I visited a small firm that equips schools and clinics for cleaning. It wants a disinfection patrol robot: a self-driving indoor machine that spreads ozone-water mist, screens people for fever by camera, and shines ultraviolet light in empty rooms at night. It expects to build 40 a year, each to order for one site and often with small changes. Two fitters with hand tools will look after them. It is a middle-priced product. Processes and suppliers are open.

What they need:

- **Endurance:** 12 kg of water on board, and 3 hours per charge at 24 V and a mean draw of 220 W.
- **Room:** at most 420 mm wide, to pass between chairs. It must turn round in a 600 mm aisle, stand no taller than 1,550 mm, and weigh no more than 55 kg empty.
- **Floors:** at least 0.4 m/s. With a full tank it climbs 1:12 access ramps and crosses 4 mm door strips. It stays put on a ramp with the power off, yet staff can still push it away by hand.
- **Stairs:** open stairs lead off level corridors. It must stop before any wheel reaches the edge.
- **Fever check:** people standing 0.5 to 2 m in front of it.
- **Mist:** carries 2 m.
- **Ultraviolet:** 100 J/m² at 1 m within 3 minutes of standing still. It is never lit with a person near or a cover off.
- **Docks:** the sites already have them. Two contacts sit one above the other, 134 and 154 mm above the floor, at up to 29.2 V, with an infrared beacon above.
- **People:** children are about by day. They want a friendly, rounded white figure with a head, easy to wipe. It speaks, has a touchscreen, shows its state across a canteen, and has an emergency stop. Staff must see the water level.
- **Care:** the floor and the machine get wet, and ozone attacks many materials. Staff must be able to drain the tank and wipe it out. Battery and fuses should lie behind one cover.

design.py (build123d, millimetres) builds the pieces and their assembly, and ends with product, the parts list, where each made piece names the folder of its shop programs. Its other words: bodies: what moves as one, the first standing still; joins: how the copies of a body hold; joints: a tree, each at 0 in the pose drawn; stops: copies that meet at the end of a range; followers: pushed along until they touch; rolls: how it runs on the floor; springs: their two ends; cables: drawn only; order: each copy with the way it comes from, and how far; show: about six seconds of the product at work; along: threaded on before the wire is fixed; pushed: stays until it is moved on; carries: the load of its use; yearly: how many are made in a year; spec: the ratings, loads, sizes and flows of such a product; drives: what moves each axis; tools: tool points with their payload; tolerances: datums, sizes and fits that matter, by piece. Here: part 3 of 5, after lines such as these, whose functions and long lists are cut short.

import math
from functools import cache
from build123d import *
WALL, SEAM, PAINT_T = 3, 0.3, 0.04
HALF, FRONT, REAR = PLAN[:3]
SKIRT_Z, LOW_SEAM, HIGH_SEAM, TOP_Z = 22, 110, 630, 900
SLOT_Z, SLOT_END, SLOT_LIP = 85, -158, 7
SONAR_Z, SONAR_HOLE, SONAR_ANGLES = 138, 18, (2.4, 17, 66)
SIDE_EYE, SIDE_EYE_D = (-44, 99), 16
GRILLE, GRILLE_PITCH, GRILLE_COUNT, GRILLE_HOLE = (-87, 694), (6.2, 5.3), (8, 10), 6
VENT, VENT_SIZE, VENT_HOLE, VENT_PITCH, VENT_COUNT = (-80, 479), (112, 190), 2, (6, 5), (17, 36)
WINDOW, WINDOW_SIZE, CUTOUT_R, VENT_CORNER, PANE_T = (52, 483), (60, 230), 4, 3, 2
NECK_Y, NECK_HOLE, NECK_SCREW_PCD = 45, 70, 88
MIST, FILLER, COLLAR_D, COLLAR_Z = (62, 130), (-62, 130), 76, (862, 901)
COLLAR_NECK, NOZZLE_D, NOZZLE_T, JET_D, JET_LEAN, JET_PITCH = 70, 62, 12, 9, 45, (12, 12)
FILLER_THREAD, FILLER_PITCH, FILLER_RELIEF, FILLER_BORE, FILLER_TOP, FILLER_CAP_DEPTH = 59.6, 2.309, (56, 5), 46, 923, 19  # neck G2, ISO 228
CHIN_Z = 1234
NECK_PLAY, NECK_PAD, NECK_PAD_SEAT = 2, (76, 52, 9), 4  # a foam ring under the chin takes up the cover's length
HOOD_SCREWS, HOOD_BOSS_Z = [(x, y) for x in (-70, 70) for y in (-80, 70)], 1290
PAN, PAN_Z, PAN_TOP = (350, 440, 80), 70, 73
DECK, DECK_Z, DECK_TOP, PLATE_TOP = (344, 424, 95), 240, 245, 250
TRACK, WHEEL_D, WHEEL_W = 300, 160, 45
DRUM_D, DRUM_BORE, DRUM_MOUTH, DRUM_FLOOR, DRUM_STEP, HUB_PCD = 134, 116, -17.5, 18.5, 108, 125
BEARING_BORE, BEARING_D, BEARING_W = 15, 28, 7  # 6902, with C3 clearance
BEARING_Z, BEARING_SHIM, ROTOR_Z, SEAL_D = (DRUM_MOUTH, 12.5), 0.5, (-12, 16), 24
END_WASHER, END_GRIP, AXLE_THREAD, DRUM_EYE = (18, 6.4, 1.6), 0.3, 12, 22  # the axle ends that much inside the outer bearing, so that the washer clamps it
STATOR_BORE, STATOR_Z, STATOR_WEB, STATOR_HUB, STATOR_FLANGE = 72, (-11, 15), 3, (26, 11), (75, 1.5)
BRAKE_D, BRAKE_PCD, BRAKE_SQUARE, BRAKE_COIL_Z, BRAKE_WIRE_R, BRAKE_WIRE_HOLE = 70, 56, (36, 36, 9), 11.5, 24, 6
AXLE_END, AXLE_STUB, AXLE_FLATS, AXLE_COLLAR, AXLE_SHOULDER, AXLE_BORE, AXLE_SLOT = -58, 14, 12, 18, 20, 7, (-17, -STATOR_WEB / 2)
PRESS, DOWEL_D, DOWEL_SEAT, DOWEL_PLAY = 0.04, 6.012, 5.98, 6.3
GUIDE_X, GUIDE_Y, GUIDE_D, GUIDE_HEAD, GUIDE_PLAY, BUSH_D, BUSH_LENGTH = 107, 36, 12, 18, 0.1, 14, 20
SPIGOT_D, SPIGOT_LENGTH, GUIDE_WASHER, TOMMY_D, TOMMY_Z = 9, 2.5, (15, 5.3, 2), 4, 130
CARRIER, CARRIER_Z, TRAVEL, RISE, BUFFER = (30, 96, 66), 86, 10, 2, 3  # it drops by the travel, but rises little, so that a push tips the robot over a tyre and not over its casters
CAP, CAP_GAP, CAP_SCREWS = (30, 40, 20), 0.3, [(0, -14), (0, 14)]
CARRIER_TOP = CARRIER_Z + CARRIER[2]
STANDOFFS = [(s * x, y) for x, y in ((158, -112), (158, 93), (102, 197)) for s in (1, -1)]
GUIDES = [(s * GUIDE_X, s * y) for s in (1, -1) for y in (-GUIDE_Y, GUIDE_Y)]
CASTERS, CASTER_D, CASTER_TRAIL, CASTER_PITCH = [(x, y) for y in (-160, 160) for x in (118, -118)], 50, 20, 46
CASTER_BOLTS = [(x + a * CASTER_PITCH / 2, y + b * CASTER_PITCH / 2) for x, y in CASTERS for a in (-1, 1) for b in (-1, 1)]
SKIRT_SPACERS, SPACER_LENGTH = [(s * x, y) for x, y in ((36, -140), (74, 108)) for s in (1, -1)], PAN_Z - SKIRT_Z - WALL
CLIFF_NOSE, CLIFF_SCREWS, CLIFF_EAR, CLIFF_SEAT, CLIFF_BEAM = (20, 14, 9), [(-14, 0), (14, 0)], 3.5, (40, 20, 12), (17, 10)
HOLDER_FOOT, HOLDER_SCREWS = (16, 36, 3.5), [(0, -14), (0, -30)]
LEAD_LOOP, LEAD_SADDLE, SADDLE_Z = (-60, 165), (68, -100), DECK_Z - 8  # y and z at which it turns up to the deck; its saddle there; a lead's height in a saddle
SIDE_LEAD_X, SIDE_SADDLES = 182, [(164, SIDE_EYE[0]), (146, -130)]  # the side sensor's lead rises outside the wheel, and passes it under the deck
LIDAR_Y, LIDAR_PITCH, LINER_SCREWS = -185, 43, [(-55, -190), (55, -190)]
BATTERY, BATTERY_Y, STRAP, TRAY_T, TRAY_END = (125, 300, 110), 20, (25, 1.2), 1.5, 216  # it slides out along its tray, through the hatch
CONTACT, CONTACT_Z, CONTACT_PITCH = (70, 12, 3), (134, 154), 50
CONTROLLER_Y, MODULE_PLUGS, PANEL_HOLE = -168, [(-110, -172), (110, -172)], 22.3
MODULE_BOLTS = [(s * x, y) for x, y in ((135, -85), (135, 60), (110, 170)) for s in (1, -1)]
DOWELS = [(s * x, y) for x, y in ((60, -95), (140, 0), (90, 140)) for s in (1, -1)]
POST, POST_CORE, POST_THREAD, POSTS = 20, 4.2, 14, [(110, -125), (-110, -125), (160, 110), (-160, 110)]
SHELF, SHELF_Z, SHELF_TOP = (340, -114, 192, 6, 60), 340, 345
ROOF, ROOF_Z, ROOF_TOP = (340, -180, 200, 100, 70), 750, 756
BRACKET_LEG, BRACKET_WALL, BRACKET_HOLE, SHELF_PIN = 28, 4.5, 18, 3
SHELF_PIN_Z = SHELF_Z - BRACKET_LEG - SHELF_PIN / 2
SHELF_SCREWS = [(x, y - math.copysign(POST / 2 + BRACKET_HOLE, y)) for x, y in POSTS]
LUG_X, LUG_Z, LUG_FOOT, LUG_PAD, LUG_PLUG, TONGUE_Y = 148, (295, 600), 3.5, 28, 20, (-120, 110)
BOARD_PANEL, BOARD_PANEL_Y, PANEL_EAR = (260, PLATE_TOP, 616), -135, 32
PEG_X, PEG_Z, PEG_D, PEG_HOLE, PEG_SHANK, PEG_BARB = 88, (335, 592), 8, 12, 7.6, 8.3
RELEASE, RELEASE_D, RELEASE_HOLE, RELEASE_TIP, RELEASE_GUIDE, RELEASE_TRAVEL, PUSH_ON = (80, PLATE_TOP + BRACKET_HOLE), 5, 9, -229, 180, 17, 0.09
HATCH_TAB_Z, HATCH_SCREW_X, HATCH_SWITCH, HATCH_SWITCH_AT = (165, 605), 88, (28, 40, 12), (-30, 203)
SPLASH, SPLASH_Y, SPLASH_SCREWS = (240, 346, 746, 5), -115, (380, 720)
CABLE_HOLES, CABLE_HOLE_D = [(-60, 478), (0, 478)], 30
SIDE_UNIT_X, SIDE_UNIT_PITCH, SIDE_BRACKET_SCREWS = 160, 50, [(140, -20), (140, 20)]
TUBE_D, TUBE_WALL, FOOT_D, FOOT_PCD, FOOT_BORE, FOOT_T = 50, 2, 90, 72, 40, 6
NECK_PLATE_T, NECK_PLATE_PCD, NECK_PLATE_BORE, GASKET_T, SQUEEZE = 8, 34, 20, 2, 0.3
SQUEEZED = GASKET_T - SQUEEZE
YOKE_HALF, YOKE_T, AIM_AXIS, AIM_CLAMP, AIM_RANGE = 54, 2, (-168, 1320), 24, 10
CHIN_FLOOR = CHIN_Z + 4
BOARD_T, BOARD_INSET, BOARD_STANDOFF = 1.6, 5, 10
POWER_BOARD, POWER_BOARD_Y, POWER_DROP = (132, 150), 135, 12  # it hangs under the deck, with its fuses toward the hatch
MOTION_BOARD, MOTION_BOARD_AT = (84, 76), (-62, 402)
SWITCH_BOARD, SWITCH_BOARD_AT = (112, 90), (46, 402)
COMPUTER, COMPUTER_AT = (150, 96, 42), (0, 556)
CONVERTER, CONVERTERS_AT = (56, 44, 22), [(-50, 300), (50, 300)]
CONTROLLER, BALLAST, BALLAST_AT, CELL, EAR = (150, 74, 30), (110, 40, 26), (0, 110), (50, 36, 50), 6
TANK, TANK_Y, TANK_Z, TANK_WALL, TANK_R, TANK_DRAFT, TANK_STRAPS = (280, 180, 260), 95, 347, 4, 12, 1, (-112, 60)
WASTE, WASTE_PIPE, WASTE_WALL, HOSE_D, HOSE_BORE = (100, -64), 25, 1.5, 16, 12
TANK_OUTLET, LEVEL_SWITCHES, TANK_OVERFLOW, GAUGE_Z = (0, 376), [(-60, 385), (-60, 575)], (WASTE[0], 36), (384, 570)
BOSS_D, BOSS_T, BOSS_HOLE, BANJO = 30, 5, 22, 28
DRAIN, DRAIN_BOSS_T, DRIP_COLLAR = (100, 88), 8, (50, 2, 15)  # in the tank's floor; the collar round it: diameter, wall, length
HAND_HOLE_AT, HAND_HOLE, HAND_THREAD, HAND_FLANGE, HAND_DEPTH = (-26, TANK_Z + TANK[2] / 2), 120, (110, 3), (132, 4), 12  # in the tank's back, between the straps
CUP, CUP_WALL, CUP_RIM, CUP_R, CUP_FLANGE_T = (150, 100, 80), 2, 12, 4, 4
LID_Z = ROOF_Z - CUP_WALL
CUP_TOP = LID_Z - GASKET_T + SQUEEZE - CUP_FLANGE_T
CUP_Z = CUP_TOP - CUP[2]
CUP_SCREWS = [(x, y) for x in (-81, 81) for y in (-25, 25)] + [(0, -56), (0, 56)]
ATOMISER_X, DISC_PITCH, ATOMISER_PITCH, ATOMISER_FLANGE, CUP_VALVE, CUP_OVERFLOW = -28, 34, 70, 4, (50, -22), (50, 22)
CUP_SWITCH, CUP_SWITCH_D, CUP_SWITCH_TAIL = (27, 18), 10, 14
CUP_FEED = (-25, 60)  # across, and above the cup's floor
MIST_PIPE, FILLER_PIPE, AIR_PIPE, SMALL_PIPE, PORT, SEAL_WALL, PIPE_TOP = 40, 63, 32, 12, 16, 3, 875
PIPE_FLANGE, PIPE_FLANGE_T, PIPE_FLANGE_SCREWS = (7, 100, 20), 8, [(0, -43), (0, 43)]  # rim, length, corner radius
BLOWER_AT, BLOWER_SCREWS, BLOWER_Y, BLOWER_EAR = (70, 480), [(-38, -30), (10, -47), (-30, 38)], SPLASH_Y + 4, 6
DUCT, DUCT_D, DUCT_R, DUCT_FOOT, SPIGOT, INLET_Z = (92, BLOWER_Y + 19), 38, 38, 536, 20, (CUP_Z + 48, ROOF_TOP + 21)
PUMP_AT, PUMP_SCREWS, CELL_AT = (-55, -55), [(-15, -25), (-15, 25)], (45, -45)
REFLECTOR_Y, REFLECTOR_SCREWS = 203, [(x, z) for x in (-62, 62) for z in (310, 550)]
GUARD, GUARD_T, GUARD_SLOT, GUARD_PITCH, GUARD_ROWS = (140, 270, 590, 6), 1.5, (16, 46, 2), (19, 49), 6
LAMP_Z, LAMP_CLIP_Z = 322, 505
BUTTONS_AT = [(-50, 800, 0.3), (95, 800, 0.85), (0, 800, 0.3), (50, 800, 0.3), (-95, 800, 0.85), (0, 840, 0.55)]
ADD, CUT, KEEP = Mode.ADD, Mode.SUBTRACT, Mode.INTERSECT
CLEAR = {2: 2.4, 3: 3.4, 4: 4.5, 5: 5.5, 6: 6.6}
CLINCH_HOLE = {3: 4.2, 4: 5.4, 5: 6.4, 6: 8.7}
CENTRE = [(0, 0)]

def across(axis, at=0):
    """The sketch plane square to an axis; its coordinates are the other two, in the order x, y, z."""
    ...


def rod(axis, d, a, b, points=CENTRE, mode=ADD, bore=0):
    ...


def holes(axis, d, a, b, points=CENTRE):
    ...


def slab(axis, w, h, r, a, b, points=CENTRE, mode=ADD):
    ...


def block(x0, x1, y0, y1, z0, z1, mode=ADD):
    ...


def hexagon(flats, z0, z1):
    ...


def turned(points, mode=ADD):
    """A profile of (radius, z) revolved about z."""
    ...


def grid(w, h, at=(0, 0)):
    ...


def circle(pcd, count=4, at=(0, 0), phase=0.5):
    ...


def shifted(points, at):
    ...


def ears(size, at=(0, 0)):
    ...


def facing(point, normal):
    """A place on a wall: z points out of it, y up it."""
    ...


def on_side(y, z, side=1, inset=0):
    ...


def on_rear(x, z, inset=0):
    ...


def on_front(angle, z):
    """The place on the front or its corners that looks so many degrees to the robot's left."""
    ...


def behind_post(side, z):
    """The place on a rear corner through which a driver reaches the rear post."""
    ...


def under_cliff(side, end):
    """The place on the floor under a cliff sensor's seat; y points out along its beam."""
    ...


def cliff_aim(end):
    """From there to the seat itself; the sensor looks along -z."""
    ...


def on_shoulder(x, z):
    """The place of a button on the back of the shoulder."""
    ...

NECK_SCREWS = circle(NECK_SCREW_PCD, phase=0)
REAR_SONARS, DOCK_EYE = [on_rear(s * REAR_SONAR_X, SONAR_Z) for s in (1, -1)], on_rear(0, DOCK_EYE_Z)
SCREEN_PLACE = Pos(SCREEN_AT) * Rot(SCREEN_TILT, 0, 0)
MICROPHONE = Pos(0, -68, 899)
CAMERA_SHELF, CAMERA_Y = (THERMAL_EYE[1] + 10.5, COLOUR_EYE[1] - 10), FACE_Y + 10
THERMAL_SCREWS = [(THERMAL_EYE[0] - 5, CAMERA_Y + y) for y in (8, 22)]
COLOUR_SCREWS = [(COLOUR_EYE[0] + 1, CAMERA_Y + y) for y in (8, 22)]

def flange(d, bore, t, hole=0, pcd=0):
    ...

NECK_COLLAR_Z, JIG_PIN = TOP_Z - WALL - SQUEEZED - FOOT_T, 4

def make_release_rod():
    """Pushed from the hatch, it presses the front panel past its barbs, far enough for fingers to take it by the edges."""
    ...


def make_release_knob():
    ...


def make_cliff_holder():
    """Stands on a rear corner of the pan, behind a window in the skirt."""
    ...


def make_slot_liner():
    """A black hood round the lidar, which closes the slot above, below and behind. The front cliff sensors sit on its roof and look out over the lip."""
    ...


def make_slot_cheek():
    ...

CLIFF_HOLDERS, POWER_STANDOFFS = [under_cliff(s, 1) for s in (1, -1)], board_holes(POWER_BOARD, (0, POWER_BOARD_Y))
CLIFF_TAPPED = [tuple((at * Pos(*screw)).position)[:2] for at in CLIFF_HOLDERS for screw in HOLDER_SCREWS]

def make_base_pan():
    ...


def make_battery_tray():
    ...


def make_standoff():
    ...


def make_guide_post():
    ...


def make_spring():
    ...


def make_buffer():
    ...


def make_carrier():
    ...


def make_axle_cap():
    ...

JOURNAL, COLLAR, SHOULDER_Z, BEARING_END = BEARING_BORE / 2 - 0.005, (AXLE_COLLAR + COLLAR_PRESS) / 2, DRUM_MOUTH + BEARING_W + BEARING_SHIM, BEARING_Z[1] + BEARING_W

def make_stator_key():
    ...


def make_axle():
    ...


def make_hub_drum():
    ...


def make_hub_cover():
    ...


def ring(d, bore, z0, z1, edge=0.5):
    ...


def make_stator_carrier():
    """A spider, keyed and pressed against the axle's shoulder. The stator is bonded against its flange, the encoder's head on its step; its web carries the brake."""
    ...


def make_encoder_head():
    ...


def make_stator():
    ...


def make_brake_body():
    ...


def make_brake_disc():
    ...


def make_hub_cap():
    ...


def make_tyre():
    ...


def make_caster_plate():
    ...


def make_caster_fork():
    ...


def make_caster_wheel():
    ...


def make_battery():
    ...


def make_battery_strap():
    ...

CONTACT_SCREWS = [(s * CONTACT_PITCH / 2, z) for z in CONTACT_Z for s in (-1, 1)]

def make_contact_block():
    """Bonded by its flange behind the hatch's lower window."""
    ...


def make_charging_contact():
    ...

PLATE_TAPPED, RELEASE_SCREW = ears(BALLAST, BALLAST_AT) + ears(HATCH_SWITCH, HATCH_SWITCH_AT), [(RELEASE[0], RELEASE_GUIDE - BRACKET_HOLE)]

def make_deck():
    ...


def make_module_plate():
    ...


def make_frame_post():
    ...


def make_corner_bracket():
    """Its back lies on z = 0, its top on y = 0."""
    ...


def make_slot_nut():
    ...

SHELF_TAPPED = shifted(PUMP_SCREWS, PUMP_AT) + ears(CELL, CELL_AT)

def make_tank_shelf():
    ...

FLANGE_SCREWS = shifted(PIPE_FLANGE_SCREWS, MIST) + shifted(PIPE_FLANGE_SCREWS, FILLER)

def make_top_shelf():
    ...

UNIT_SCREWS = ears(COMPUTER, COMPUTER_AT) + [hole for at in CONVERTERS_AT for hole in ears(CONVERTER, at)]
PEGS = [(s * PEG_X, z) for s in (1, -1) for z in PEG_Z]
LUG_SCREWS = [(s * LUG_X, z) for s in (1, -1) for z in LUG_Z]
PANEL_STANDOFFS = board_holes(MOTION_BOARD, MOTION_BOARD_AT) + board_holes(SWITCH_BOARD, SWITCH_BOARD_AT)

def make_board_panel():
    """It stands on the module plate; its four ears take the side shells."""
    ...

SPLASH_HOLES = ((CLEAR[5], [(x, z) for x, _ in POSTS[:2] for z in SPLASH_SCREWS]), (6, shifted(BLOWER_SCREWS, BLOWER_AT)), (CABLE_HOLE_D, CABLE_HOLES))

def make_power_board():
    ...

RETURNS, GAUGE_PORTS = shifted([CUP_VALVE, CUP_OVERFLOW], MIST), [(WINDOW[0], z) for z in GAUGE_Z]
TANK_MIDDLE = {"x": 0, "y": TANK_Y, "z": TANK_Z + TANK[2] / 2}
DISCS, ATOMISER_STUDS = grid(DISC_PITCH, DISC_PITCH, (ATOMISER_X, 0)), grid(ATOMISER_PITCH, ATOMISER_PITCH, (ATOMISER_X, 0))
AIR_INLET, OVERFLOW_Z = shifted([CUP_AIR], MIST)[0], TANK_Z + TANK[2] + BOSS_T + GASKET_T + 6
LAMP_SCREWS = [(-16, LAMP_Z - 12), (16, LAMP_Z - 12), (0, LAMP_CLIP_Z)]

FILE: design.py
# ======== Bought units
def cased_unit(size, fins=0):
    """A case on a base plate with two ears."""
    w, d, h = size
    slab("z", w + 4 * EAR, min(d, 40), 3, 0, 3)
    slab("z", w, d, 3, 0, h)
    holes("z", CLEAR[4], 0, 3, ears(size))
    if fins:
        slab("z", w / fins / 2, d, 0, h - 6, h, [((k + 0.5) * w / fins - w / 2, 0) for k in range(fins)], CUT)


def make_cased(size, fins=0):
    with BuildPart() as p:
        cased_unit(size, fins)
    return p.part


def make_ozone_cell():
    with BuildPart() as p:
        cased_unit(CELL)
        rod("z", 10, CELL[2], CELL[2] + 12, [(-15, 0), (15, 0)], bore=4)
    return p.part


def make_pump():
    with BuildPart() as p:
        slab("z", 44, 62, 5, 0, 3, [(-15, 0)])
        block(-35, 5, -10, 10, 3, 10)
        rod("x", 36, -50, 12, [(0, 24)])
        slab("x", 42, 42, 8, 12, 42, [(0, 24)])
        rod("z", 10, 45, 57, [(30, -10), (30, 10)], bore=4)
        holes("z", CLEAR[4], 0, 3, PUMP_SCREWS)
    return p.part


def make_blower():
    y = BLOWER_Y
    with BuildPart() as p:
        rod("y", 86, y, y + 38, [BLOWER_AT])
        rod("y", 16, y, y + BLOWER_EAR, shifted(BLOWER_SCREWS, BLOWER_AT))
        slab("z", 38, 38, 3, BLOWER_AT[1], DUCT_FOOT, [DUCT])
        rod("z", AIR_PIPE, DUCT_FOOT, DUCT_FOOT + SPIGOT, [DUCT])
        holes("y", 52, y + 4, y + 38, [BLOWER_AT])
        holes("z", AIR_PIPE - 4, BLOWER_AT[1], DUCT_FOOT + SPIGOT, [DUCT])
        rod("y", 22, y, y + 24, [BLOWER_AT])
        holes("y", CLEAR[4], y, y + BLOWER_EAR, shifted(BLOWER_SCREWS, BLOWER_AT))
    return p.part


def make_atomiser():
    with BuildPart() as p:
        slab("z", ATOMISER_PITCH + 14, ATOMISER_PITCH + 14, 6, -ATOMISER_FLANGE, 0, [(ATOMISER_X, 0)])
        rod("z", 68, -26, 0, [(ATOMISER_X, 0)])
        rod("z", 24.5, 0, 6, DISCS)
        holes("z", 18, 4, 6, DISCS)
        holes("z", CLEAR[4], -ATOMISER_FLANGE, 0, ATOMISER_STUDS)
    return p.part


def make_drain_valve():
    with BuildPart() as p:
        slab("z", 24, 24, 3, -34, 0)
        slab("y", 26, 26, 3, -42, -10, [(0, -20)])
        rod("z", SMALL_PIPE, -66, 8)
        holes("z", 7, -66, -20)
        holes("z", 7, -14, 8)
    return p.part


def make_fitting(d, flange_d, out_d, reach, depth, bore=0):
    """A push-in wall fitting: its spigot sits in a seal, with flange and port above."""
    with BuildPart() as p:
        turned([(bore / 2, -depth), (d / 2 - 0.5, -depth), (d / 2, 1 - depth), (d / 2, 3), (flange_d / 2, 3), (flange_d / 2, 6), (out_d / 2, 6), (out_d / 2, reach), (bore / 2, reach)])
    return p.part


def make_port_fitting(out_d, reach, depth=12, bore=0):
    """Screws into a boss of the tank, and squeezes a flat seal under its hexagon."""
    with BuildPart() as p:
        hexagon(24, 0, 6)
        rod("z", PORT, -depth, 0)
        rod("z", out_d, 0, reach)
        if bore:
            holes("z", bore, -depth, reach)
    return p.part


def make_level_switch():
    with BuildPart() as p:
        add(make_port_fitting(12, 12))
        rod("z", 13, -64, 0)
    return p.part


def make_cup_switch():
    """Its float closes the contact once 22 of water stand on the cup's floor, 8 under the overflow."""
    with BuildPart() as p:
        hexagon(16, 0, 4)
        rod("z", CUP_SWITCH_D, -CUP_SWITCH_TAIL, 0)
        rod("z", 7, 4, 30)
        rod("z", 19, 6, 22)  # float
        rod("z", 12, 27, 28)
    return p.part


def make_banjo_bolt():
    with BuildPart() as p:
        add(make_port_fitting(PORT, 6, BANJO + 14))
        holes("z", 8, -BANJO - 14, -8)
        holes("y", 6, -PORT, PORT, [(0, -BANJO / 2 - GASKET_T)])
    return p.part


def make_drain_tap():
    """It hangs under the tank, shut, with its wing toward the hatch."""
    with BuildPart() as p:
        add(make_port_fitting(22, 32))
        rod("z", 14, 32, 46)
        rod("y", 7, -14, 0, [(0, 21)])
        slab("y", 20, 6, 2, -20, -13, [(0, 21)])
        holes("z", 10, -12, 14)
        holes("z", 10, 28, 46)
    return p.part


def make_level_gauge():
    """Its lower port lies on the origin, and its tube runs up y."""
    length = GAUGE_Z[1] - GAUGE_Z[0]
    with BuildPart() as p:
        slab("z", 26, 26, 3, 0, BANJO, [(0, 0), (0, length)])
        rod("y", 16, 0, length, [(0, BANJO / 2)])
        holes("y", 12, 0, length, [(0, BANJO / 2)])
        holes("z", PORT + 0.4, 0, BANJO, [(0, 0), (0, length)])
    return p.part


def make_seal(pipe, wall=SEAL_WALL, lip=3, depth=7):
    """A flanged rubber sleeve, tight in its hole and on what passes through it."""
    bore, seat, rim = pipe / 2 - max(0.012 * pipe, wall / 10), pipe / 2 + 1.13 * wall, pipe / 2 + wall + lip
    with BuildPart() as p:
        turned([(bore, -depth), (seat, -depth), (seat, 0), (rim, 0), (rim, lip), (bore, lip)])
    return p.part


def make_panel_grommet(d, hole):
    with BuildPart() as p:
        add(make_seal(d, (hole - d) / 2, 2, 5))
        turned([(hole / 2, -5), (hole / 2 + 1, -3), (hole / 2, -3)])  # bead behind the sheet
    return p.part


def make_lug_plug():
    with BuildPart() as p:
        add(make_seal(LUG_PLUG - 3, 1.5, 1, 5))
        rod("z", LUG_PLUG, 0, 1)
    return p.part


def make_cliff_sensor():
    w, h, length = CLIFF_NOSE
    with BuildPart() as p:
        slab("z", 36, h, 3, 0, CLIFF_EAR)
        slab("z", w, h, 3, -length, 0)
        holes("z", 5, -length, 1 - length, [(-4, 0), (4, 0)])
        holes("z", CLEAR[3], 0, CLIFF_EAR, CLIFF_SCREWS)
    return p.part


def make_cable_clip():
    with BuildPart() as p:
        slab("z", 12, 24, 2, 0, 1)
        slab("x", 17, 15, 1, -3, 3, [(0, 7.5)])
        slab("x", 14, 12.5, 1, -3, 3, [(0, 7.25)], CUT)
        block(-3, 3, -0.5, 0.5, 10, 15, CUT)
    return p.part


def make_lidar_base():
    with BuildPart() as p:
        slab("z", 56, 56, 5, 0, 19)
        holes("z", 3, 0, 7, grid(LIDAR_PITCH, LIDAR_PITCH))
    return p.part


def make_lidar_head():
    with BuildPart() as p:
        rod("z", 50, 19, 40)
        chamfer(p.edges().sort_by(Axis.Z)[-1], 2)
        holes("y", 10, -26, -21, [(-7, 27), (7, 27)])
    return p.part


def make_side_unit(fan):
    """The speaker or the fan, with its face on z = 0."""
    with BuildPart() as p:
        slab("z", 60, 60, 5, -25, 0)
        holes("z", 4, -8, 0, grid(SIDE_UNIT_PITCH, SIDE_UNIT_PITCH))
        if fan:
            rod("z", 56, -25, 0, mode=CUT, bore=26)
            with Locations((0, 0, -12)), PolarLocations(20, 7):
                Box(18, 1.2, 16, rotation=(35, 0, 0))
        else:
            turned([(0, -6), (3, -6), (8, -9), (26, -1), (26, 0), (0, 0)], CUT)
    return p.part


def make_panel_unit(head_d, head, depth):
    """A button or plug for a 22 mm panel hole."""
    with BuildPart() as p:
        turned([(0, -depth), (10, -depth), (10, -14), (11, -14), (11, 0), (head_d / 2, 0), (head_d / 2, head - 1), (head_d / 2 - 1, head), (0, head)])
    return p.part


def make_key_switch():
    with BuildPart() as p:
        add(make_panel_unit(26, 6, 36))
        slab("z", 2, 9, 0, 0, 6, mode=CUT)
    return p.part


def make_stop_button():
    with BuildPart() as p:
        add(make_panel_unit(29, 10, 44))
        holes("z", 16.2, 1, 10)
    return p.part


def make_stop_mushroom():
    with BuildPart() as p:
        turned([(0, 5), (8, 5), (8, 15), (20, 15), (20, 21), (14, 25), (0, 25)])
    return p.part


def make_lamp_holder():
    with BuildPart() as p:
        slab("y", 48, 24, 3, REFLECTOR_Y, REFLECTOR_Y + 26, [(0, LAMP_Z - 12)])
        rod("y", 10, REFLECTOR_Y - 5, REFLECTOR_Y, [(0, LAMP_Z - 12)])
        holes("y", 3, REFLECTOR_Y, REFLECTOR_Y + 7, LAMP_SCREWS[:2])
        holes("z", 2.4, LAMP_Z - 8, LAMP_Z, LAMP_PINS)
    return p.part


LAMP_Y = REFLECTOR_Y + 15
LAMP_PINS = [(x, LAMP_Y) for x in (-16.5, -5.5, 5.5, 16.5)]  # 2G11 base


def make_uv_lamp():
    with BuildPart() as p:
        slab("z", 44, 23, 8, LAMP_Z, LAMP_Z + 26, [(0, LAMP_Y)])
        rod("z", 2.4, LAMP_Z - 6.5, LAMP_Z, LAMP_PINS)
        rod("z", 17.5, LAMP_Z + 26, LAMP_Z + 220, [(-10, LAMP_Y), (10, LAMP_Y)])
        rod("x", 8, -5, 5, [(LAMP_Y, LAMP_Z + 208)])
    return p.part


def make_lamp_clip():
    with BuildPart() as p:
        block(-20, 20, REFLECTOR_Y, LAMP_Y + 6, LAMP_CLIP_Z - 5, LAMP_CLIP_Z + 5)
        block(-18.75, 18.75, LAMP_Y - 8.75, LAMP_Y + 6, LAMP_CLIP_Z - 5, LAMP_CLIP_Z + 5, CUT)
        holes("y", 3, REFLECTOR_Y, LAMP_Y, LAMP_SCREWS[2:])
    return p.part


def make_skirt_spacer():
    with BuildPart() as p:
        hexagon(8, -SPACER_LENGTH, 0)
        holes("z", 4, -10, 0)
        holes("z", 4, -SPACER_LENGTH, 10 - SPACER_LENGTH)
    return p.part


# ======== Standard parts
HEADS = {"ISO7380": {3: (5.7, 1.65), 4: (7.6, 2.2), 5: (9.5, 2.75), 6: (10.5, 3.3)}, "ISO4762": {2: (3.8, 2), 4: (7, 4), 5: (8.5, 5), 6: (10, 6)},
         "ISO10642": {3: (6.7, 1.86)}, "TAPPING": {2.9: (5.5, 2.4), 3.5: (6.6, 2.9)}}


@cache
def make_screw(name):
    kind, size = name.split()
    d, length = map(float, size.lstrip("M").split("x"))
    r, h = HEADS[kind][d][0] / 2, HEADS[kind][d][1]
    head = {"ISO7380": [(d / 2, 0), (r, 0), (r, 0.15 * h), (0.88 * r, 0.5 * h), (0.5 * r, h)], "ISO4762": [(d / 2, 0), (r, 0), (r, 0.9 * h), (0.9 * r, h)],
            "ISO10642": [(d / 2, -h), (r, 0)], "TAPPING": [(d / 2, 0), (r, 0), (r, 0.55 * h), (0.68 * r, h)]}[kind]
    top = head[-1][1]
    with BuildPart() as p:
        turned([(0, -length), (0.38 * d, -length), (d / 2, 0.12 * d - length), *head, (0, top)])
        with BuildSketch(across("z", top)):
            RegularPolygon(0.32 * d, 6, major_radius=False)
        extrude(amount=-0.55 * h, mode=CUT)
    return p.part


def make_nut(d, flats, height, collar=0):
    with BuildPart() as p:
        hexagon(flats, 0, height)
        if collar:
            turned([(0, height), (0.47 * flats, height), (0.4 * flats, height + collar), (0, height + collar)])
        holes("z", d, 0, height + collar)
    return p.part


def make_knurled_nut():
    with BuildPart() as p:
        rod("z", 8, 0, 5.2, bore=4)
        rod("z", 16, 5.2, 9.2, bore=4)
    return p.part


def make_rivet_nut():
    with BuildPart() as p:
        rod("z", 9, 0, 1, bore=4)
        rod("z", 6 + PRESS, -10, 0, bore=4)
    return p.part


def make_clinch_nut(d, body, height):
    with BuildPart() as p:
        rod("z", body, 0, height, bore=d)
        rod("z", CLINCH_HOLE[d], -0.9, 0, bore=d)
    return p.part


def make_insert(d, length):
    with BuildPart() as p:
        rod("z", d + 1, -length, 0, bore=d)
    return p.part


# ======== Where each copy stands
WAYS = {"+x": (1, 0, 0), "-x": (-1, 0, 0), "+y": (0, 1, 0), "-y": (0, -1, 0), "+z": (0, 0, 1), "-z": (0, 0, -1)}


def spot(axis, level, point):
    k = "xyz".index(axis)
    return (*point[:k], level, *point[k:])


def seats(way, level, points=CENTRE):
    """Places on a face at that level, with z looking that way."""
    if way[1] == "z":
        return [Pos(*point, level) * Rot(180 * (way == "-z"), 0, 0) for point in points]
    return [facing(spot(way[1], level, point), WAYS[way]) for point in points]


def on_tank(way, points):
    """Places for bosses on one of the tank's drafted walls."""
    axis, out, lean = way[1], sum(WAYS[way]), math.tan(math.radians(TANK_DRAFT))
    return [seats(way, TANK_MIDDLE[axis] + out * (TANK["xy".index(axis)] / 2 - lean * (abs(z - TANK_MIDDLE["z"]) - BOSS_D / 2)), [(u, z)])[0] for u, z in points]


def within(frames, places):
    return [frame * place for frame in frames for place in places]


HERE, SIDES, ON_NECK, CUP_FLOOR, TANK_TOP = [Location()], (1, -1), [Pos(0, NECK_Y)], [Pos(*MIST, CUP_Z)], TANK_Z + TANK[2]
BOTH = [Location(), Rot(0, 0, 180)]
WHEELS = within(BOTH, [Pos(TRACK / 2, 0, WHEEL_D / 2) * Rot(0, 90, 0)])
CARRIERS = within(BOTH, [Pos(GUIDE_X, 0, CARRIER_Z)])
GUIDE_SEATS = seats("-z", PAN_Z, GUIDES) + seats("+z", DECK_TOP, GUIDES)
BRACKETS = [facing((x, y + way * POST / 2, SHELF_Z), (0, way, 0)) for posts, way in ((POSTS[:2], 1), (POSTS[2:], -1)) for x, y in posts]
WALL_SEATS = seats("-y", BOARD_PANEL_Y, [(x, z) for x, _ in POSTS[:2] for z in LUG_Z]) + seats("+y", SPLASH_Y, SPLASH_HOLES[0][1])
SIDE_BRACKETS = within([Pos(0, GRILLE[0])], BOTH)
LUGS = [Pos(0, 0, z) * Rot(0, turn, 0) for turn in (0, 180) for z in LUG_Z]
REAR_LUG_SEATS = seats("+y", POSTS[2][1] + POST / 2, [(x, z) for x, _ in POSTS[2:] for z in LUG_Z])
FRONT_LUGS = [Pos(0, 0, z) * Rot(0, turn, 0) for turn in (0, 180) for z in PEG_Z]
SONARS = [on_front(s * angle, SONAR_Z) for s in SIDES for angle in SONAR_ANGLES]
BUTTONS = [on_shoulder(x, z) for x, z, _ in BUTTONS_AT]

CLIFFS = [under_cliff(s, end) * cliff_aim(end) for end in (0, 1) for s in SIDES]
BOSSES = on_tank("-y", [TANK_OUTLET, *LEVEL_SWITCHES]) + seats("+z", TANK_TOP, [TANK_OVERFLOW]) + on_tank("+x", GAUGE_PORTS)
PORTS = within(BOSSES, [Pos(0, 0, BOSS_T + SQUEEZED)])
DRAIN_SEAT, HAND_SEAT = seats("-z", TANK_Z, [DRAIN]), seats("+y", TANK_Y + TANK[1] / 2, [HAND_HOLE_AT])
CUP_FEED_SEAT = within(CUP_FLOOR, seats("-y", -CUP[1] / 2, [CUP_FEED]))
HATCH_SEATS = [on_rear(s * HATCH_SCREW_X, z) for s in SIDES for z in HATCH_TAB_Z]
REFLECTOR_SEATS = [on_rear(x, z) for x, z in REFLECTOR_SCREWS]
AIM_SEATS = within(ON_NECK, seats("+x", YOKE_HALF, [(AIM_AXIS[0] + AIM_CLAMP, AIM_AXIS[1]), AIM_AXIS]) + seats("-x", -YOKE_HALF, [AIM_AXIS]))
CLIPS = [  # piece, its face and level, turn of the cable from x, places
    ("Deck", "-z", DECK_Z, 90, [(-81, 120), (-81, 40), (-81, -40), (80, 115), (80, 35), (80, -45)]),
    ("Deck", "-z", DECK_Z, 90, [(x, y) for x in (55, -55) for y in (-80, 10)]),
    ("Deck", "-z", DECK_Z, 90, [(s * LEAD_SADDLE[0], LEAD_SADDLE[1]) for s in SIDES] + SIDE_SADDLES[1:]),
    ("Deck", "-z", DECK_Z, 0, SIDE_SADDLES[:1]),
    ("Module plate", "+z", PLATE_TOP, 90, [(-76, 20), (-76, 80)]),
    ("Module plate", "+z", PLATE_TOP, 0, [(50, -178), (-22, -178)]),
    ("Tank shelf", "-z", SHELF_Z, 90, [(136, -106), (136, -26)]),
    ("Tank shelf", "-z", SHELF_Z, 0, [(90, -6), (-20, -6)]),
    ("Splash wall", "+y", SPLASH_Y + 3, 0, [(-114, 431), (110, 408)]),
    ("Splash wall", "+y", SPLASH_Y + 3, 90, [(-24, 582)]),
    ("Splash wall", "-y", SPLASH_Y, 90, [(-28, 638), (-28, 718), (-44, 659), (-44, 739), (-60, 502), (-60, 582), (49, 660), (49, 730)]),
    ("Splash wall", "-y", SPLASH_Y, 0, [(-34, 612)]),
    ("Board panel", "-y", BOARD_PANEL_Y - 3, 90, [(-108, 458), (-108, 538)]),
    ("Top shelf", "+z", ROOF_TOP, 90, [(-44, -37), (-144, -124), (-144, -44), (-144, 36), (-144, 120), (51, -38), (51, 8)]),
]

AT = {
    # Base
    "Base pan": HERE,
    "Battery tray": [Pos(0, 0, PAN_TOP)],
    "Caster nut": seats("+z", PAN_TOP, CASTER_BOLTS),
    "Caster plate": seats("+z", 0, CASTERS),
    "Caster fork": seats("+z", 0, CASTERS),
    "Caster wheel": seats("+z", 0, CASTERS),
    "Caster screw": seats("-z", PAN_Z - 2.5, CASTER_BOLTS),
    "Standoff": seats("+z", PAN_TOP, STANDOFFS),
    "Guide post": seats("+z", PAN_TOP, GUIDES),
    "Guide washer": GUIDE_SEATS,
    "Guide screw": within(GUIDE_SEATS, [Pos(0, 0, GUIDE_WASHER[2])]),
    "Pan screw": seats("-z", PAN_Z, STANDOFFS),
    "Spring": seats("+z", CARRIER_TOP, GUIDES),
    "Buffer": seats("+z", PAN_TOP, GUIDES) + seats("+z", CARRIER_TOP + RISE, GUIDES),
    "Deck": HERE,
    "Deck screw": seats("+z", DECK_TOP, STANDOFFS),
    "Deck nut": seats("-z", DECK_Z, MODULE_BOLTS),
    "Dowel": seats("+z", DECK_Z, DOWELS),
    # Drive wheels, left then right
    "Carrier": CARRIERS,
    "Bush": within(seats("+z", CARRIER_Z, GUIDES), [Pos(0, 0, 0.5), Pos(0, 0, CARRIER[2] - BUSH_LENGTH - 0.5)]),
    "Axle cap": CARRIERS,
    "Cap screw": within(CARRIERS, seats("-z", -CAP[2], CAP_SCREWS)),
    "Axle": WHEELS,
    "Stator key": WHEELS,
    "Stator carrier": WHEELS,
    "Stator": WHEELS,
    "Magnet ring": WHEELS,
    "Brake body": WHEELS,
    "Brake disc": WHEELS,
    "Brake screw": within(WHEELS, seats("-z", -STATOR_WEB / 2, circle(BRAKE_PCD))),
    "Encoder head": WHEELS,
    "Encoder ring": WHEELS,
    "Bearing inner": within(WHEELS, [Pos(0, 0, z) for z in BEARING_Z]),
    "Bearing outer": within(WHEELS, [Pos(0, 0, z) for z in BEARING_Z]),
    "Bearing washer": within(WHEELS, [Pos(0, 0, SHOULDER_Z - BEARING_SHIM)]),
    "Axle washer": within(WHEELS, [Pos(0, 0, BEARING_END)]),
    "Axle screw": within(WHEELS, [Pos(0, 0, BEARING_END + END_WASHER[2])]),
    "Lip seal": WHEELS,
    "Hub drum": WHEELS,
    "Hub cover": WHEELS,
    "Hub screw": within(WHEELS, seats("-z", -WHEEL_W / 2, circle(HUB_PCD, 6))),
    "Hub cap": WHEELS,
    "Tyre": WHEELS,
    # Electrics of the base
    "Battery": [Pos(0, BATTERY_Y, PAN_TOP + TRAY_T)],
    "Battery strap": HERE,
    "Power board": seats("-z", DECK_TOP - POWER_DROP, [(0, POWER_BOARD_Y)]),
    "Deck standoff": seats("-z", DECK_TOP, POWER_STANDOFFS),
    "Power board screw": seats("-z", DECK_TOP - POWER_DROP - BOARD_T, POWER_STANDOFFS),
    "Wheel controller": seats("-z", DECK_Z, [(0, CONTROLLER_Y)]),
    "Controller screw": seats("-z", DECK_Z - 3, ears(CONTROLLER, (0, CONTROLLER_Y))),
    "Module plug": seats("+z", DECK_TOP, MODULE_PLUGS),
    "Plug nut": seats("-z", DECK_Z, MODULE_PLUGS),
    "Lidar base": [Pos(0, LIDAR_Y, PAN_TOP)],
    "Lidar head": [Pos(0, LIDAR_Y, PAN_TOP)],
    "Lidar screw": seats("-z", PAN_Z, grid(LIDAR_PITCH, LIDAR_PITCH, (0, LIDAR_Y))),
    "Cliff sensor": CLIFFS,
    "Cliff screw": within(CLIFFS, seats("+z", CLIFF_EAR, CLIFF_SCREWS)),
    "Cliff holder": CLIFF_HOLDERS,
    "Cliff holder screw": seats("+z", PAN_TOP + HOLDER_FOOT[2], CLIFF_TAPPED),
    "Slot liner": HERE,
    "Slot cheek": seats("-y", SLOT_END + 2.5, [(s * (HALF - 22), (SLOT_Z + LOW_SEAM) / 2 + 1) for s in SIDES]),
    "Contact block": HERE,
    "Tapping screw": seats("-z", PAN_Z, LINER_SCREWS),
    "Charging contact": seats("+y", REAR + 1, [(0, z) for z in CONTACT_Z]),
    "Contact screw": seats("+y", REAR + 0.97, CONTACT_SCREWS),
    "Contact nut": seats("-y", REAR - 5.5, CONTACT_SCREWS),
    # Upper frame
    "Module plate": HERE,
    "Module bolt": seats("+z", PLATE_TOP, MODULE_BOLTS),
    "Frame post": seats("+z", PLATE_TOP, POSTS),
    "Post screw": seats("-z", DECK_TOP, POSTS) + seats("+z", ROOF_TOP, POSTS),
    "Shelf pin": within(BRACKETS, [Pos(0, SHELF_PIN_Z - SHELF_Z, -13)]),
    "Corner bracket": BRACKETS,
    "Bracket screw": within(BRACKETS, [Pos(0, -BRACKET_HOLE, BRACKET_WALL)]),
    "Slot nut": within(BRACKETS, [Pos(0, -BRACKET_HOLE)]) + WALL_SEATS + REAR_LUG_SEATS,
    "Tank shelf": HERE,
    "Shelf screw": seats("+z", SHELF_TOP, SHELF_SCREWS),
    "Shelf nut": seats("-z", SHELF_Z - BRACKET_WALL, SHELF_SCREWS),
    "Top shelf": HERE,
    "Board panel": HERE,
    "Panel nut": seats("+y", BOARD_PANEL_Y, UNIT_SCREWS + LUG_SCREWS),
    "Peg grommet": seats("-y", BOARD_PANEL_Y - 3, PEGS),
    "Release rod": seats("+y", RELEASE_TIP, [RELEASE]),
    "Release knob": seats("+y", RELEASE_GUIDE + RELEASE_TRAVEL, [RELEASE]),
    "Release collar": seats("-y", RELEASE_GUIDE - BRACKET_WALL, [RELEASE]),
    "Release grommet": seats("-y", BOARD_PANEL_Y - 3, [RELEASE]),
    "Release bracket": [facing((RELEASE[0], RELEASE_GUIDE, PLATE_TOP), WAYS["-y"]) * Rot(0, 0, 180)],
    "Release screw": seats("+z", PLATE_TOP + BRACKET_WALL, RELEASE_SCREW),
    "Splash wall": HERE,
    "Wall screw": within(WALL_SEATS, [Pos(0, 0, 3)]),
    "Grommet": seats("-y", BOARD_PANEL_Y - 3, CABLE_HOLES) + seats("+y", SPLASH_Y + 3, CABLE_HOLES),
    # Electrics of the upper module
    "Computer": seats("-y", BOARD_PANEL_Y - 3, [COMPUTER_AT]),
    "Converter 12V": seats("-y", BOARD_PANEL_Y - 3, CONVERTERS_AT[:1]),
    "Converter 5V": seats("-y", BOARD_PANEL_Y - 3, CONVERTERS_AT[1:]),
    "Unit screw": seats("-y", BOARD_PANEL_Y - 6, UNIT_SCREWS),
    "Panel standoff": seats("-y", BOARD_PANEL_Y, PANEL_STANDOFFS),
    "Motion board": seats("-y", BOARD_PANEL_Y - BOARD_STANDOFF, [MOTION_BOARD_AT]),
    "Switch board": seats("-y", BOARD_PANEL_Y - BOARD_STANDOFF, [SWITCH_BOARD_AT]),
    "Board screw": seats("-y", BOARD_PANEL_Y - BOARD_STANDOFF - BOARD_T, PANEL_STANDOFFS),
    "Side bracket": SIDE_BRACKETS,
    "Side bracket screw": within(SIDE_BRACKETS, seats("-z", ROOF_Z - 2, SIDE_BRACKET_SCREWS)),
    "Speaker": seats("+x", SIDE_UNIT_X, [GRILLE]),
    "Fan": seats("-x", -SIDE_UNIT_X, [GRILLE]),
    "Side unit screw": within(SIDE_BRACKETS, seats("+x", SIDE_UNIT_X + 2, grid(SIDE_UNIT_PITCH, SIDE_UNIT_PITCH, (0, GRILLE[1])))),
    "Antenna": [Pos(-105, 10, ROOF_TOP)],
    "Stop button": BUTTONS[:1],
    "Stop mushroom": BUTTONS[:1],
    "Power switch": BUTTONS[1:2],
    "Presence sensor": BUTTONS[2:3],
    "Key switch": BUTTONS[3:4],
    "Reset button": BUTTONS[4:5],
    "Brake release button": BUTTONS[5:],
    "Button nut": [at * seats("-z", -WALL - gap)[0] for at, (*_, gap) in zip(BUTTONS, BUTTONS_AT)],
    "Cable clip": [at * Rot(0, 0, turn) for _, way, level, turn, points in CLIPS for at in seats(way, level, points)],
    # Tank and mist
    "Drip tray": [Pos(0, 0, TANK_Z)],
    "Drip collar": seats("+z", TANK_Z - DRIP_COLLAR[2], [DRAIN]),
    "Waste pipe": seats("+z", SKIRT_Z, [WASTE]),
    "Tank": HERE,
    "Tank strap": [Pos(x, 0) for x in TANK_STRAPS],
    "Tank boss": BOSSES,
    "Drain boss": DRAIN_SEAT,
    "Hand hole ring": HAND_SEAT,
    "Hand hole seal": within(HAND_SEAT, [Pos(0, 0, HAND_FLANGE[1] - SQUEEZE / 2)]),
    "Hand hole lid": within(HAND_SEAT, [Pos(0, 0, HAND_FLANGE[1] + SQUEEZED)]),
    "Outlet fitting": PORTS[:1],
    "Tube fitting": CUP_FEED_SEAT,
    "Level switch": PORTS[1:3],
    "Drain tap": within(DRAIN_SEAT, [Pos(0, 0, DRAIN_BOSS_T + SQUEEZED)]),
    "Drain funnel": seats("+z", PLATE_TOP, [DRAIN]),
    "Drain pipe": seats("+z", SKIRT_Z, [DRAIN]),
    "Overflow barb": PORTS[3:4],
    "Overflow hose": HERE,
    "Hose clip": [Pos(*TANK_OVERFLOW, OVERFLOW_Z)],
    "Level gauge": PORTS[4:5],
    "Banjo bolt": within(PORTS[4:], [Pos(0, 0, BANJO + SQUEEZED)]),
    "Filler seal": seats("+z", TANK_TOP, [FILLER]),
    "Port seal": [at * Pos(0, 0, t - SQUEEZE / 2) for places, t in ((BOSSES, BOSS_T), (DRAIN_SEAT, DRAIN_BOSS_T), (PORTS[4:], BANJO)) for at in places],
    "Small seal": seats("+z", TANK_TOP, RETURNS) + CUP_FEED_SEAT,
    "Filler pipe": seats("+z", TANK_TOP - 12, [FILLER]),
    "Pump": seats("+z", TANK_Z, [PUMP_AT]),
    "Ozone cell": seats("+z", TANK_Z, [CELL_AT]),
    "Pump screw": seats("+z", TANK_Z + 3, SHELF_TAPPED),
    "Blower": HERE,
    "Blower nut": seats("+y", SPLASH_Y + 3, shifted(BLOWER_SCREWS, BLOWER_AT)),
    "Blower screw": seats("+y", BLOWER_Y + BLOWER_EAR, shifted(BLOWER_SCREWS, BLOWER_AT)),
    "Cup wall": CUP_FLOOR,
    "Cup floor": CUP_FLOOR,
    "Cup flange": seats("+z", CUP_TOP, [MIST]),
    "Overflow pipe": within(CUP_FLOOR, seats("+z", -70, [CUP_OVERFLOW])),
    "Cup gasket": seats("+z", LID_Z - GASKET_T + SQUEEZE / 2, [MIST]),
    "Cup lid": seats("+z", LID_Z, [MIST]),
    "Air inlet": seats("+z", INLET_Z[0], [AIR_INLET]),
    "Cup screw": seats("+z", ROOF_TOP, shifted(CUP_SCREWS, MIST)),
    "Atomiser gasket": within(CUP_FLOOR, [Pos(0, 0, SQUEEZE / 2 - CUP_WALL)]),
    "Atomiser": within(CUP_FLOOR, [Pos(0, 0, -CUP_WALL - SQUEEZED)]),
    "Atomiser stud": within(CUP_FLOOR, seats("-z", -CUP_WALL, ATOMISER_STUDS)),
    "Atomiser nut": within(CUP_FLOOR, seats("-z", -CUP_WALL - SQUEEZED - ATOMISER_FLANGE, ATOMISER_STUDS)),
    "Drain valve": within(CUP_FLOOR, seats("+z", -CUP_WALL - SQUEEZED, [CUP_VALVE])),
    "Valve seal": within(CUP_FLOOR, seats("-z", SQUEEZE / 2 - CUP_WALL, [CUP_VALVE])),
    "Valve nut": within(CUP_FLOOR, seats("+z", 0, [CUP_VALVE])),
    "Cup switch": within(CUP_FLOOR, seats("+z", SQUEEZED, [CUP_SWITCH])),
    "Cup switch seal": within(CUP_FLOOR, seats("+z", -SQUEEZE / 2, [CUP_SWITCH])),
    "Cup switch nut": within(CUP_FLOOR, seats("-z", -CUP_WALL, [CUP_SWITCH])),
    "Air duct": HERE,
    "Duct clip": [Pos(*DUCT, DUCT_FOOT), Pos(*AIR_INLET, INLET_Z[1] - SPIGOT)],
    "Mist seal": seats("+z", ROOF_Z, [MIST]),
    "Mist pipe": seats("+z", LID_Z - 8, [MIST]),
    "Mist flange": seats("+z", ROOF_TOP, [MIST]),
    "Filler flange": seats("+z", ROOF_TOP, [FILLER]),
    "Flange screw": seats("+z", ROOF_TOP + PIPE_FLANGE_T, FLANGE_SCREWS),
    "Mist outlet": [Pos(*MIST)],
    "Mist nozzle": seats("+z", COLLAR_Z[1] - NOZZLE_T, [MIST]),
    "Filler collar": [Pos(*FILLER)],
    "Collar seal": [Pos(*MIST), Pos(*FILLER)],
    "Filler cap": seats("+z", FILLER_TOP + SQUEEZED, [FILLER]),
    "Cap ring": seats("+z", FILLER_TOP - SQUEEZE / 2, [FILLER]),
    # Body shells
    "Skirt": HERE,
    "Slot lip": HERE,
    "Skirt spacer": seats("+z", PAN_Z, SKIRT_SPACERS),
    "Spacer screw": seats("+z", PAN_TOP, SKIRT_SPACERS),
    "Skirt screw": seats("-z", SKIRT_Z, SKIRT_SPACERS),
    "Side sensor": seats("+x", HALF - 1.5, [SIDE_EYE]),
    "Left shell": HERE,
    "Right shell": HERE,
    "Shell lug": LUGS,
    "Lug screw": seats("-y", BOARD_PANEL_Y - 3 - LUG_FOOT, LUG_SCREWS),
    "Rear lug": LUGS,
    "Rear lug screw": within(REAR_LUG_SEATS, [Pos(0, 0, LUG_FOOT)]),
    "Lug plug": [behind_post(s, z) for s in SIDES for z in LUG_Z],
    "Seam tongue": [on_side(y, z, s, WALL + 0.05) * Rot(0, 0, turn) for s in SIDES for y in TONGUE_Y for z, turn in ((HIGH_SEAM, 180), (LOW_SEAM, 0))],
    "Sonar sleeve": SONARS + REAR_SONARS,
    "Sonar": SONARS + REAR_SONARS,
    "Vent frame": [on_side(*VENT, s, WALL + 1.1) for s in SIDES],
    "Vent sheet": [on_side(*VENT, s, 1.8) for s in SIDES],
    "Level window": [on_side(*WINDOW, 1, WALL + 0.4)],
    "Front panel": HERE,
    "Ring diffuser": HERE,
    "Upper light channel": HERE,
    "Lower light channel": HERE,
    "LED strip": HERE,
    "Front lug": FRONT_LUGS,
    "Shoulder": HERE,
    "Shoulder screw": within(ON_NECK, seats("+z", TOP_Z, NECK_SCREWS)),
    "Screen pod": HERE,
    "Pod seal": HERE,
    "Screen bezel": [SCREEN_PLACE],
    "Touchscreen": [SCREEN_PLACE],
    "Microphone": [MICROPHONE],
    # Rear hatch and lamp
    "Rear hatch": HERE,
    "Hatch tab": [Pos(0, 0, z) * Rot(0, turn, 0) for turn in (0, 180) for z in HATCH_TAB_Z],
    "Hatch insert": within(HATCH_SEATS, [Pos(0, 0, -WALL)]),
    "Hatch screw": within(HATCH_SEATS, [Pos(0, 0, 2 * PAINT_T)]),
    "Hatch switch": seats("+z", PLATE_TOP, [HATCH_SWITCH_AT]),
    "Hatch switch screw": seats("+z", PLATE_TOP + 3, ears(HATCH_SWITCH, HATCH_SWITCH_AT)),
    "Hatch magnet": [on_rear(HATCH_SWITCH_AT[0], PLATE_TOP + 7, WALL + 4.05)],
    "Dock sensor": [DOCK_EYE],
    "Lamp guard": HERE,
    "Lamp pane": HERE,
    "Pane seal": HERE,
    "Reflector": HERE,
    "Reflector screw": within(REFLECTOR_SEATS, [Pos(0, 0, PAINT_T + GUARD_T)]),
    "Reflector nut": within(REFLECTOR_SEATS, seats("-z", -WALL - 1.05)),
    "Lamp holder": HERE,
    "Lamp clip": HERE,
    "Holder screw": seats("-y", REFLECTOR_Y - 1, LAMP_SCREWS),
    "UV lamp": HERE,
    "Ballast": seats("+z", PLATE_TOP, [BALLAST_AT]),
    "Ballast screw": seats("+z", PLATE_TOP + 3, ears(BALLAST, BALLAST_AT)),
    # Neck and head
    "Neck foot": [Pos(0, NECK_Y, ROOF_TOP)],
    "Neck tube": [Pos(0, NECK_Y, ROOF_TOP + FOOT_T)],
    "Neck collar": [Pos(0, NECK_Y, NECK_COLLAR_Z)],
    "Neck plate": [Pos(0, NECK_Y, CHIN_Z - NECK_PLATE_T)],
    "Neck gasket": [Pos(0, NECK_Y, TOP_Z - WALL - GASKET_T + SQUEEZE / 2)],
    "Neck bolt": within(ON_NECK, seats("+z", ROOF_TOP + FOOT_T, circle(FOOT_PCD))),
    "Shelf grommet": within(ON_NECK, seats("-z", ROOF_Z)),
    "Neck cover": ON_NECK,
    "Neck pad": [Pos(0, NECK_Y, CHIN_Z - (NECK_PLAY + NECK_PAD_SEAT + NECK_PAD[2]) / 2)],
    "Head underside": ON_NECK,
    "Visor": ON_NECK,
    "Camera yoke": ON_NECK,
    "Yoke screw": within(ON_NECK, seats("+z", CHIN_FLOOR + YOKE_T, circle(NECK_PLATE_PCD))),
    "Yoke grommet": within(ON_NECK, seats("+z", CHIN_FLOOR + YOKE_T)),
    "Camera cradle": ON_NECK,
    "Aim insert": AIM_SEATS,
    "Aim washer": within(AIM_SEATS, [Pos(0, 0, YOKE_T)]),
    "Aim screw": within(AIM_SEATS, [Pos(0, 0, YOKE_T + 1)]),
    "Thermal camera": ON_NECK,
    "Colour camera": ON_NECK,
    "Camera screw": within(ON_NECK, seats("+z", CAMERA_SHELF[1], THERMAL_SCREWS) + seats("-z", CAMERA_SHELF[0], COLOUR_SCREWS)),
    "Head hood": ON_NECK,
    "Hood insert": within(ON_NECK, seats("-z", HOOD_BOSS_Z, HOOD_SCREWS)),
    "Hood screw": within(ON_NECK, seats("-z", HOOD_BOSS_Z - 3, HOOD_SCREWS)),
}


def copies(name, shape):
    return [place * shape for place in AT[name]]


if __name__ == "__main__":
    assembly = Compound(children=[
        *copies("Base pan", make_base_pan()),  # Base pan
        *copies("Battery tray", make_battery_tray()),  # Battery tray
        *copies("Caster nut", make_clinch_nut(5, 8.7, 2)),  # Caster nut
        *copies("Caster plate", make_caster_plate()),  # Caster plate
        *copies("Caster fork", make_caster_fork()),  # Caster fork
        *copies("Caster wheel", make_caster_wheel()),  # Caster wheel
        *copies("Caster screw", make_screw("ISO7380 M5x10")),  # Caster screw
        *copies("Standoff", make_standoff()),  # Standoff
        *copies("Guide post", make_guide_post()),  # Guide post
        *copies("Guide washer", flange(*GUIDE_WASHER)),  # Guide washer
        *copies("Guide screw", make_screw("ISO7380 M5x12")),  # Guide screw
        *copies("Pan screw", make_screw("ISO7380 M6x16")),  # Pan screw
        *copies("Spring", make_spring()),  # Spring
        *copies("Buffer", make_buffer()),  # Buffer
        *copies("Deck", make_deck()),  # Deck
        *copies("Deck screw", make_screw("ISO7380 M6x16")),  # Deck screw
        *copies("Deck nut", make_clinch_nut(6, 11, 4)),  # Deck nut
        *copies("Dowel", ring(DOWEL_D, 0, 0, 12, 0.6)),  # Dowel
        *copies("Carrier", make_carrier()),  # Carrier
        *copies("Bush", ring(BUSH_D + PRESS, GUIDE_D, 0, BUSH_LENGTH, 0.3)),  # Bush
        *copies("Axle cap", make_axle_cap()),  # Axle cap
        *copies("Cap screw", make_screw("ISO4762 M5x30")),  # Cap screw
        *copies("Axle", make_axle()),  # Axle
        *copies("Stator key", make_stator_key()),  # Stator key
        *copies("Stator carrier", make_stator_carrier()),  # Stator carrier
        *copies("Stator", make_stator()),  # Stator
        *copies("Magnet ring", ring(DRUM_BORE - 0.06, 104, *ROTOR_Z)),  # Magnet ring
        *copies("Brake body", make_brake_body()),  # Brake body
        *copies("Brake disc", make_brake_disc()),  # Brake disc
        *copies("Brake screw", make_screw("ISO7380 M3x8")),  # Brake screw
        *copies("Encoder head", make_encoder_head()),  # Encoder head
        *copies("Encoder ring", ring(50, 38.06, DRUM_MOUTH + 2, DRUM_MOUTH + BEARING_W)),  # Encoder ring
        *copies("Bearing inner", ring(19.2, BEARING_BORE, 0, BEARING_W, 0.3)),  # Bearing inner
        *copies("Bearing outer", ring(BEARING_D, 19.6, 0, BEARING_W, 0.3)),  # Bearing outer
        *copies("Bearing washer", flange(AXLE_COLLAR, BEARING_BORE + 0.1, BEARING_SHIM)),  # Bearing washer
        *copies("Axle washer", flange(*END_WASHER)),  # Axle washer
        *copies("Axle screw", make_screw("ISO7380 M6x12")),  # Axle screw
        *copies("Lip seal", ring(SEAL_D + 0.1, BEARING_BORE, DRUM_MOUTH - 4.8, DRUM_MOUTH - 0.8)),  # Lip seal
        *copies("Hub drum", make_hub_drum()),  # Hub drum
        *copies("Hub cover", make_hub_cover()),  # Hub cover
        *copies("Hub screw", make_screw("ISO7380 M4x12")),  # Hub screw
        *copies("Hub cap", make_hub_cap()),  # Hub cap
        *copies("Tyre", make_tyre()),  # Tyre
        *copies("Battery", make_battery()),  # Battery
        *copies("Battery strap", make_battery_strap()),  # Battery strap
        *copies("Power board", make_power_board()),  # Power board
        *copies("Deck standoff", flange(4.2, 3, POWER_DROP)),  # Deck standoff
        *copies("Power board screw", make_screw("ISO7380 M3x6")),  # Power board screw
        *copies("Wheel controller", make_cased(CONTROLLER, 12)),  # Wheel controller
        *copies("Controller screw", make_screw("ISO7380 M4x8")),  # Controller screw
        *copies("Module plug", make_panel_unit(28, 26, 22)),  # Module plug
        *copies("Plug nut", make_nut(22, 26, 4)),  # Plug nut
        *copies("Lidar base", make_lidar_base()),  # Lidar base
        *copies("Lidar head", make_lidar_head()),  # Lidar head
        *copies("Lidar screw", make_screw("ISO7380 M3x8")),  # Lidar screw
        *copies("Cliff sensor", make_cliff_sensor()),  # Cliff sensor
        *copies("Cliff screw", make_screw("TAPPING 2.9x9.5")),  # Cliff screw
        *copies("Cliff holder", make_cliff_holder()),  # Cliff holder
        *copies("Cliff holder screw", make_screw("ISO7380 M3x6")),  # Cliff holder screw
        *copies("Slot liner", make_slot_liner()),  # Slot liner
        *copies("Slot cheek", make_slot_cheek()),  # Slot cheek
        *copies("Contact block", make_contact_block()),  # Contact block
        *copies("Tapping screw", make_screw("TAPPING 3.5x13")),  # Tapping screw
        *copies("Charging contact", make_charging_contact()),  # Charging contact
        *copies("Contact screw", make_screw("ISO10642 M3x12")),  # Contact screw
        *copies("Contact nut", make_nut(3, 5.5, 2.4, 1.6)),  # Contact nut
        *copies("Module plate", make_module_plate()),  # Module plate
        *copies("Module bolt", make_screw("ISO4762 M6x16")),  # Module bolt
        *copies("Frame post", make_frame_post()),  # Frame post
        *copies("Post screw", make_screw("ISO7380 M5x16")),  # Post screw
        *copies("Shelf pin", ring(SHELF_PIN + 0.008, 0, 0, 18, 0.3)),  # Shelf pin
        *copies("Corner bracket", make_corner_bracket()),  # Corner bracket
        *copies("Bracket screw", make_screw("ISO7380 M5x10")),  # Bracket screw
        *copies("Slot nut", make_slot_nut()),  # Slot nut
        *copies("Tank shelf", make_tank_shelf()),  # Tank shelf
        *copies("Shelf screw", make_screw("ISO7380 M5x16")),  # Shelf screw
        *copies("Shelf nut", make_nut(5, 8, 4.7, 1.5)),  # Shelf nut
        *copies("Top shelf", make_top_shelf()),  # Top shelf

        *copies("Board panel", make_board_panel()),  # Board panel
        *copies("Panel nut", make_clinch_nut(4, 7.9, 2)),  # Panel nut
        *copies("Peg grommet", make_panel_grommet(PEG_D, PEG_HOLE)),  # Peg grommet
        *copies("Release rod", make_release_rod()),  # Release rod
        *copies("Release knob", make_release_knob()),  # Release knob
        *copies("Release collar", ring(11.5, RELEASE_D - PUSH_ON, 0, 1.3, 0.3)),  # Release collar
        *copies("Release grommet", make_panel_grommet(RELEASE_D, RELEASE_HOLE)),  # Release grommet
        *copies("Release bracket", make_corner_bracket()),  # Release bracket
        *copies("Release screw", make_screw("ISO7380 M5x10")),  # Release screw
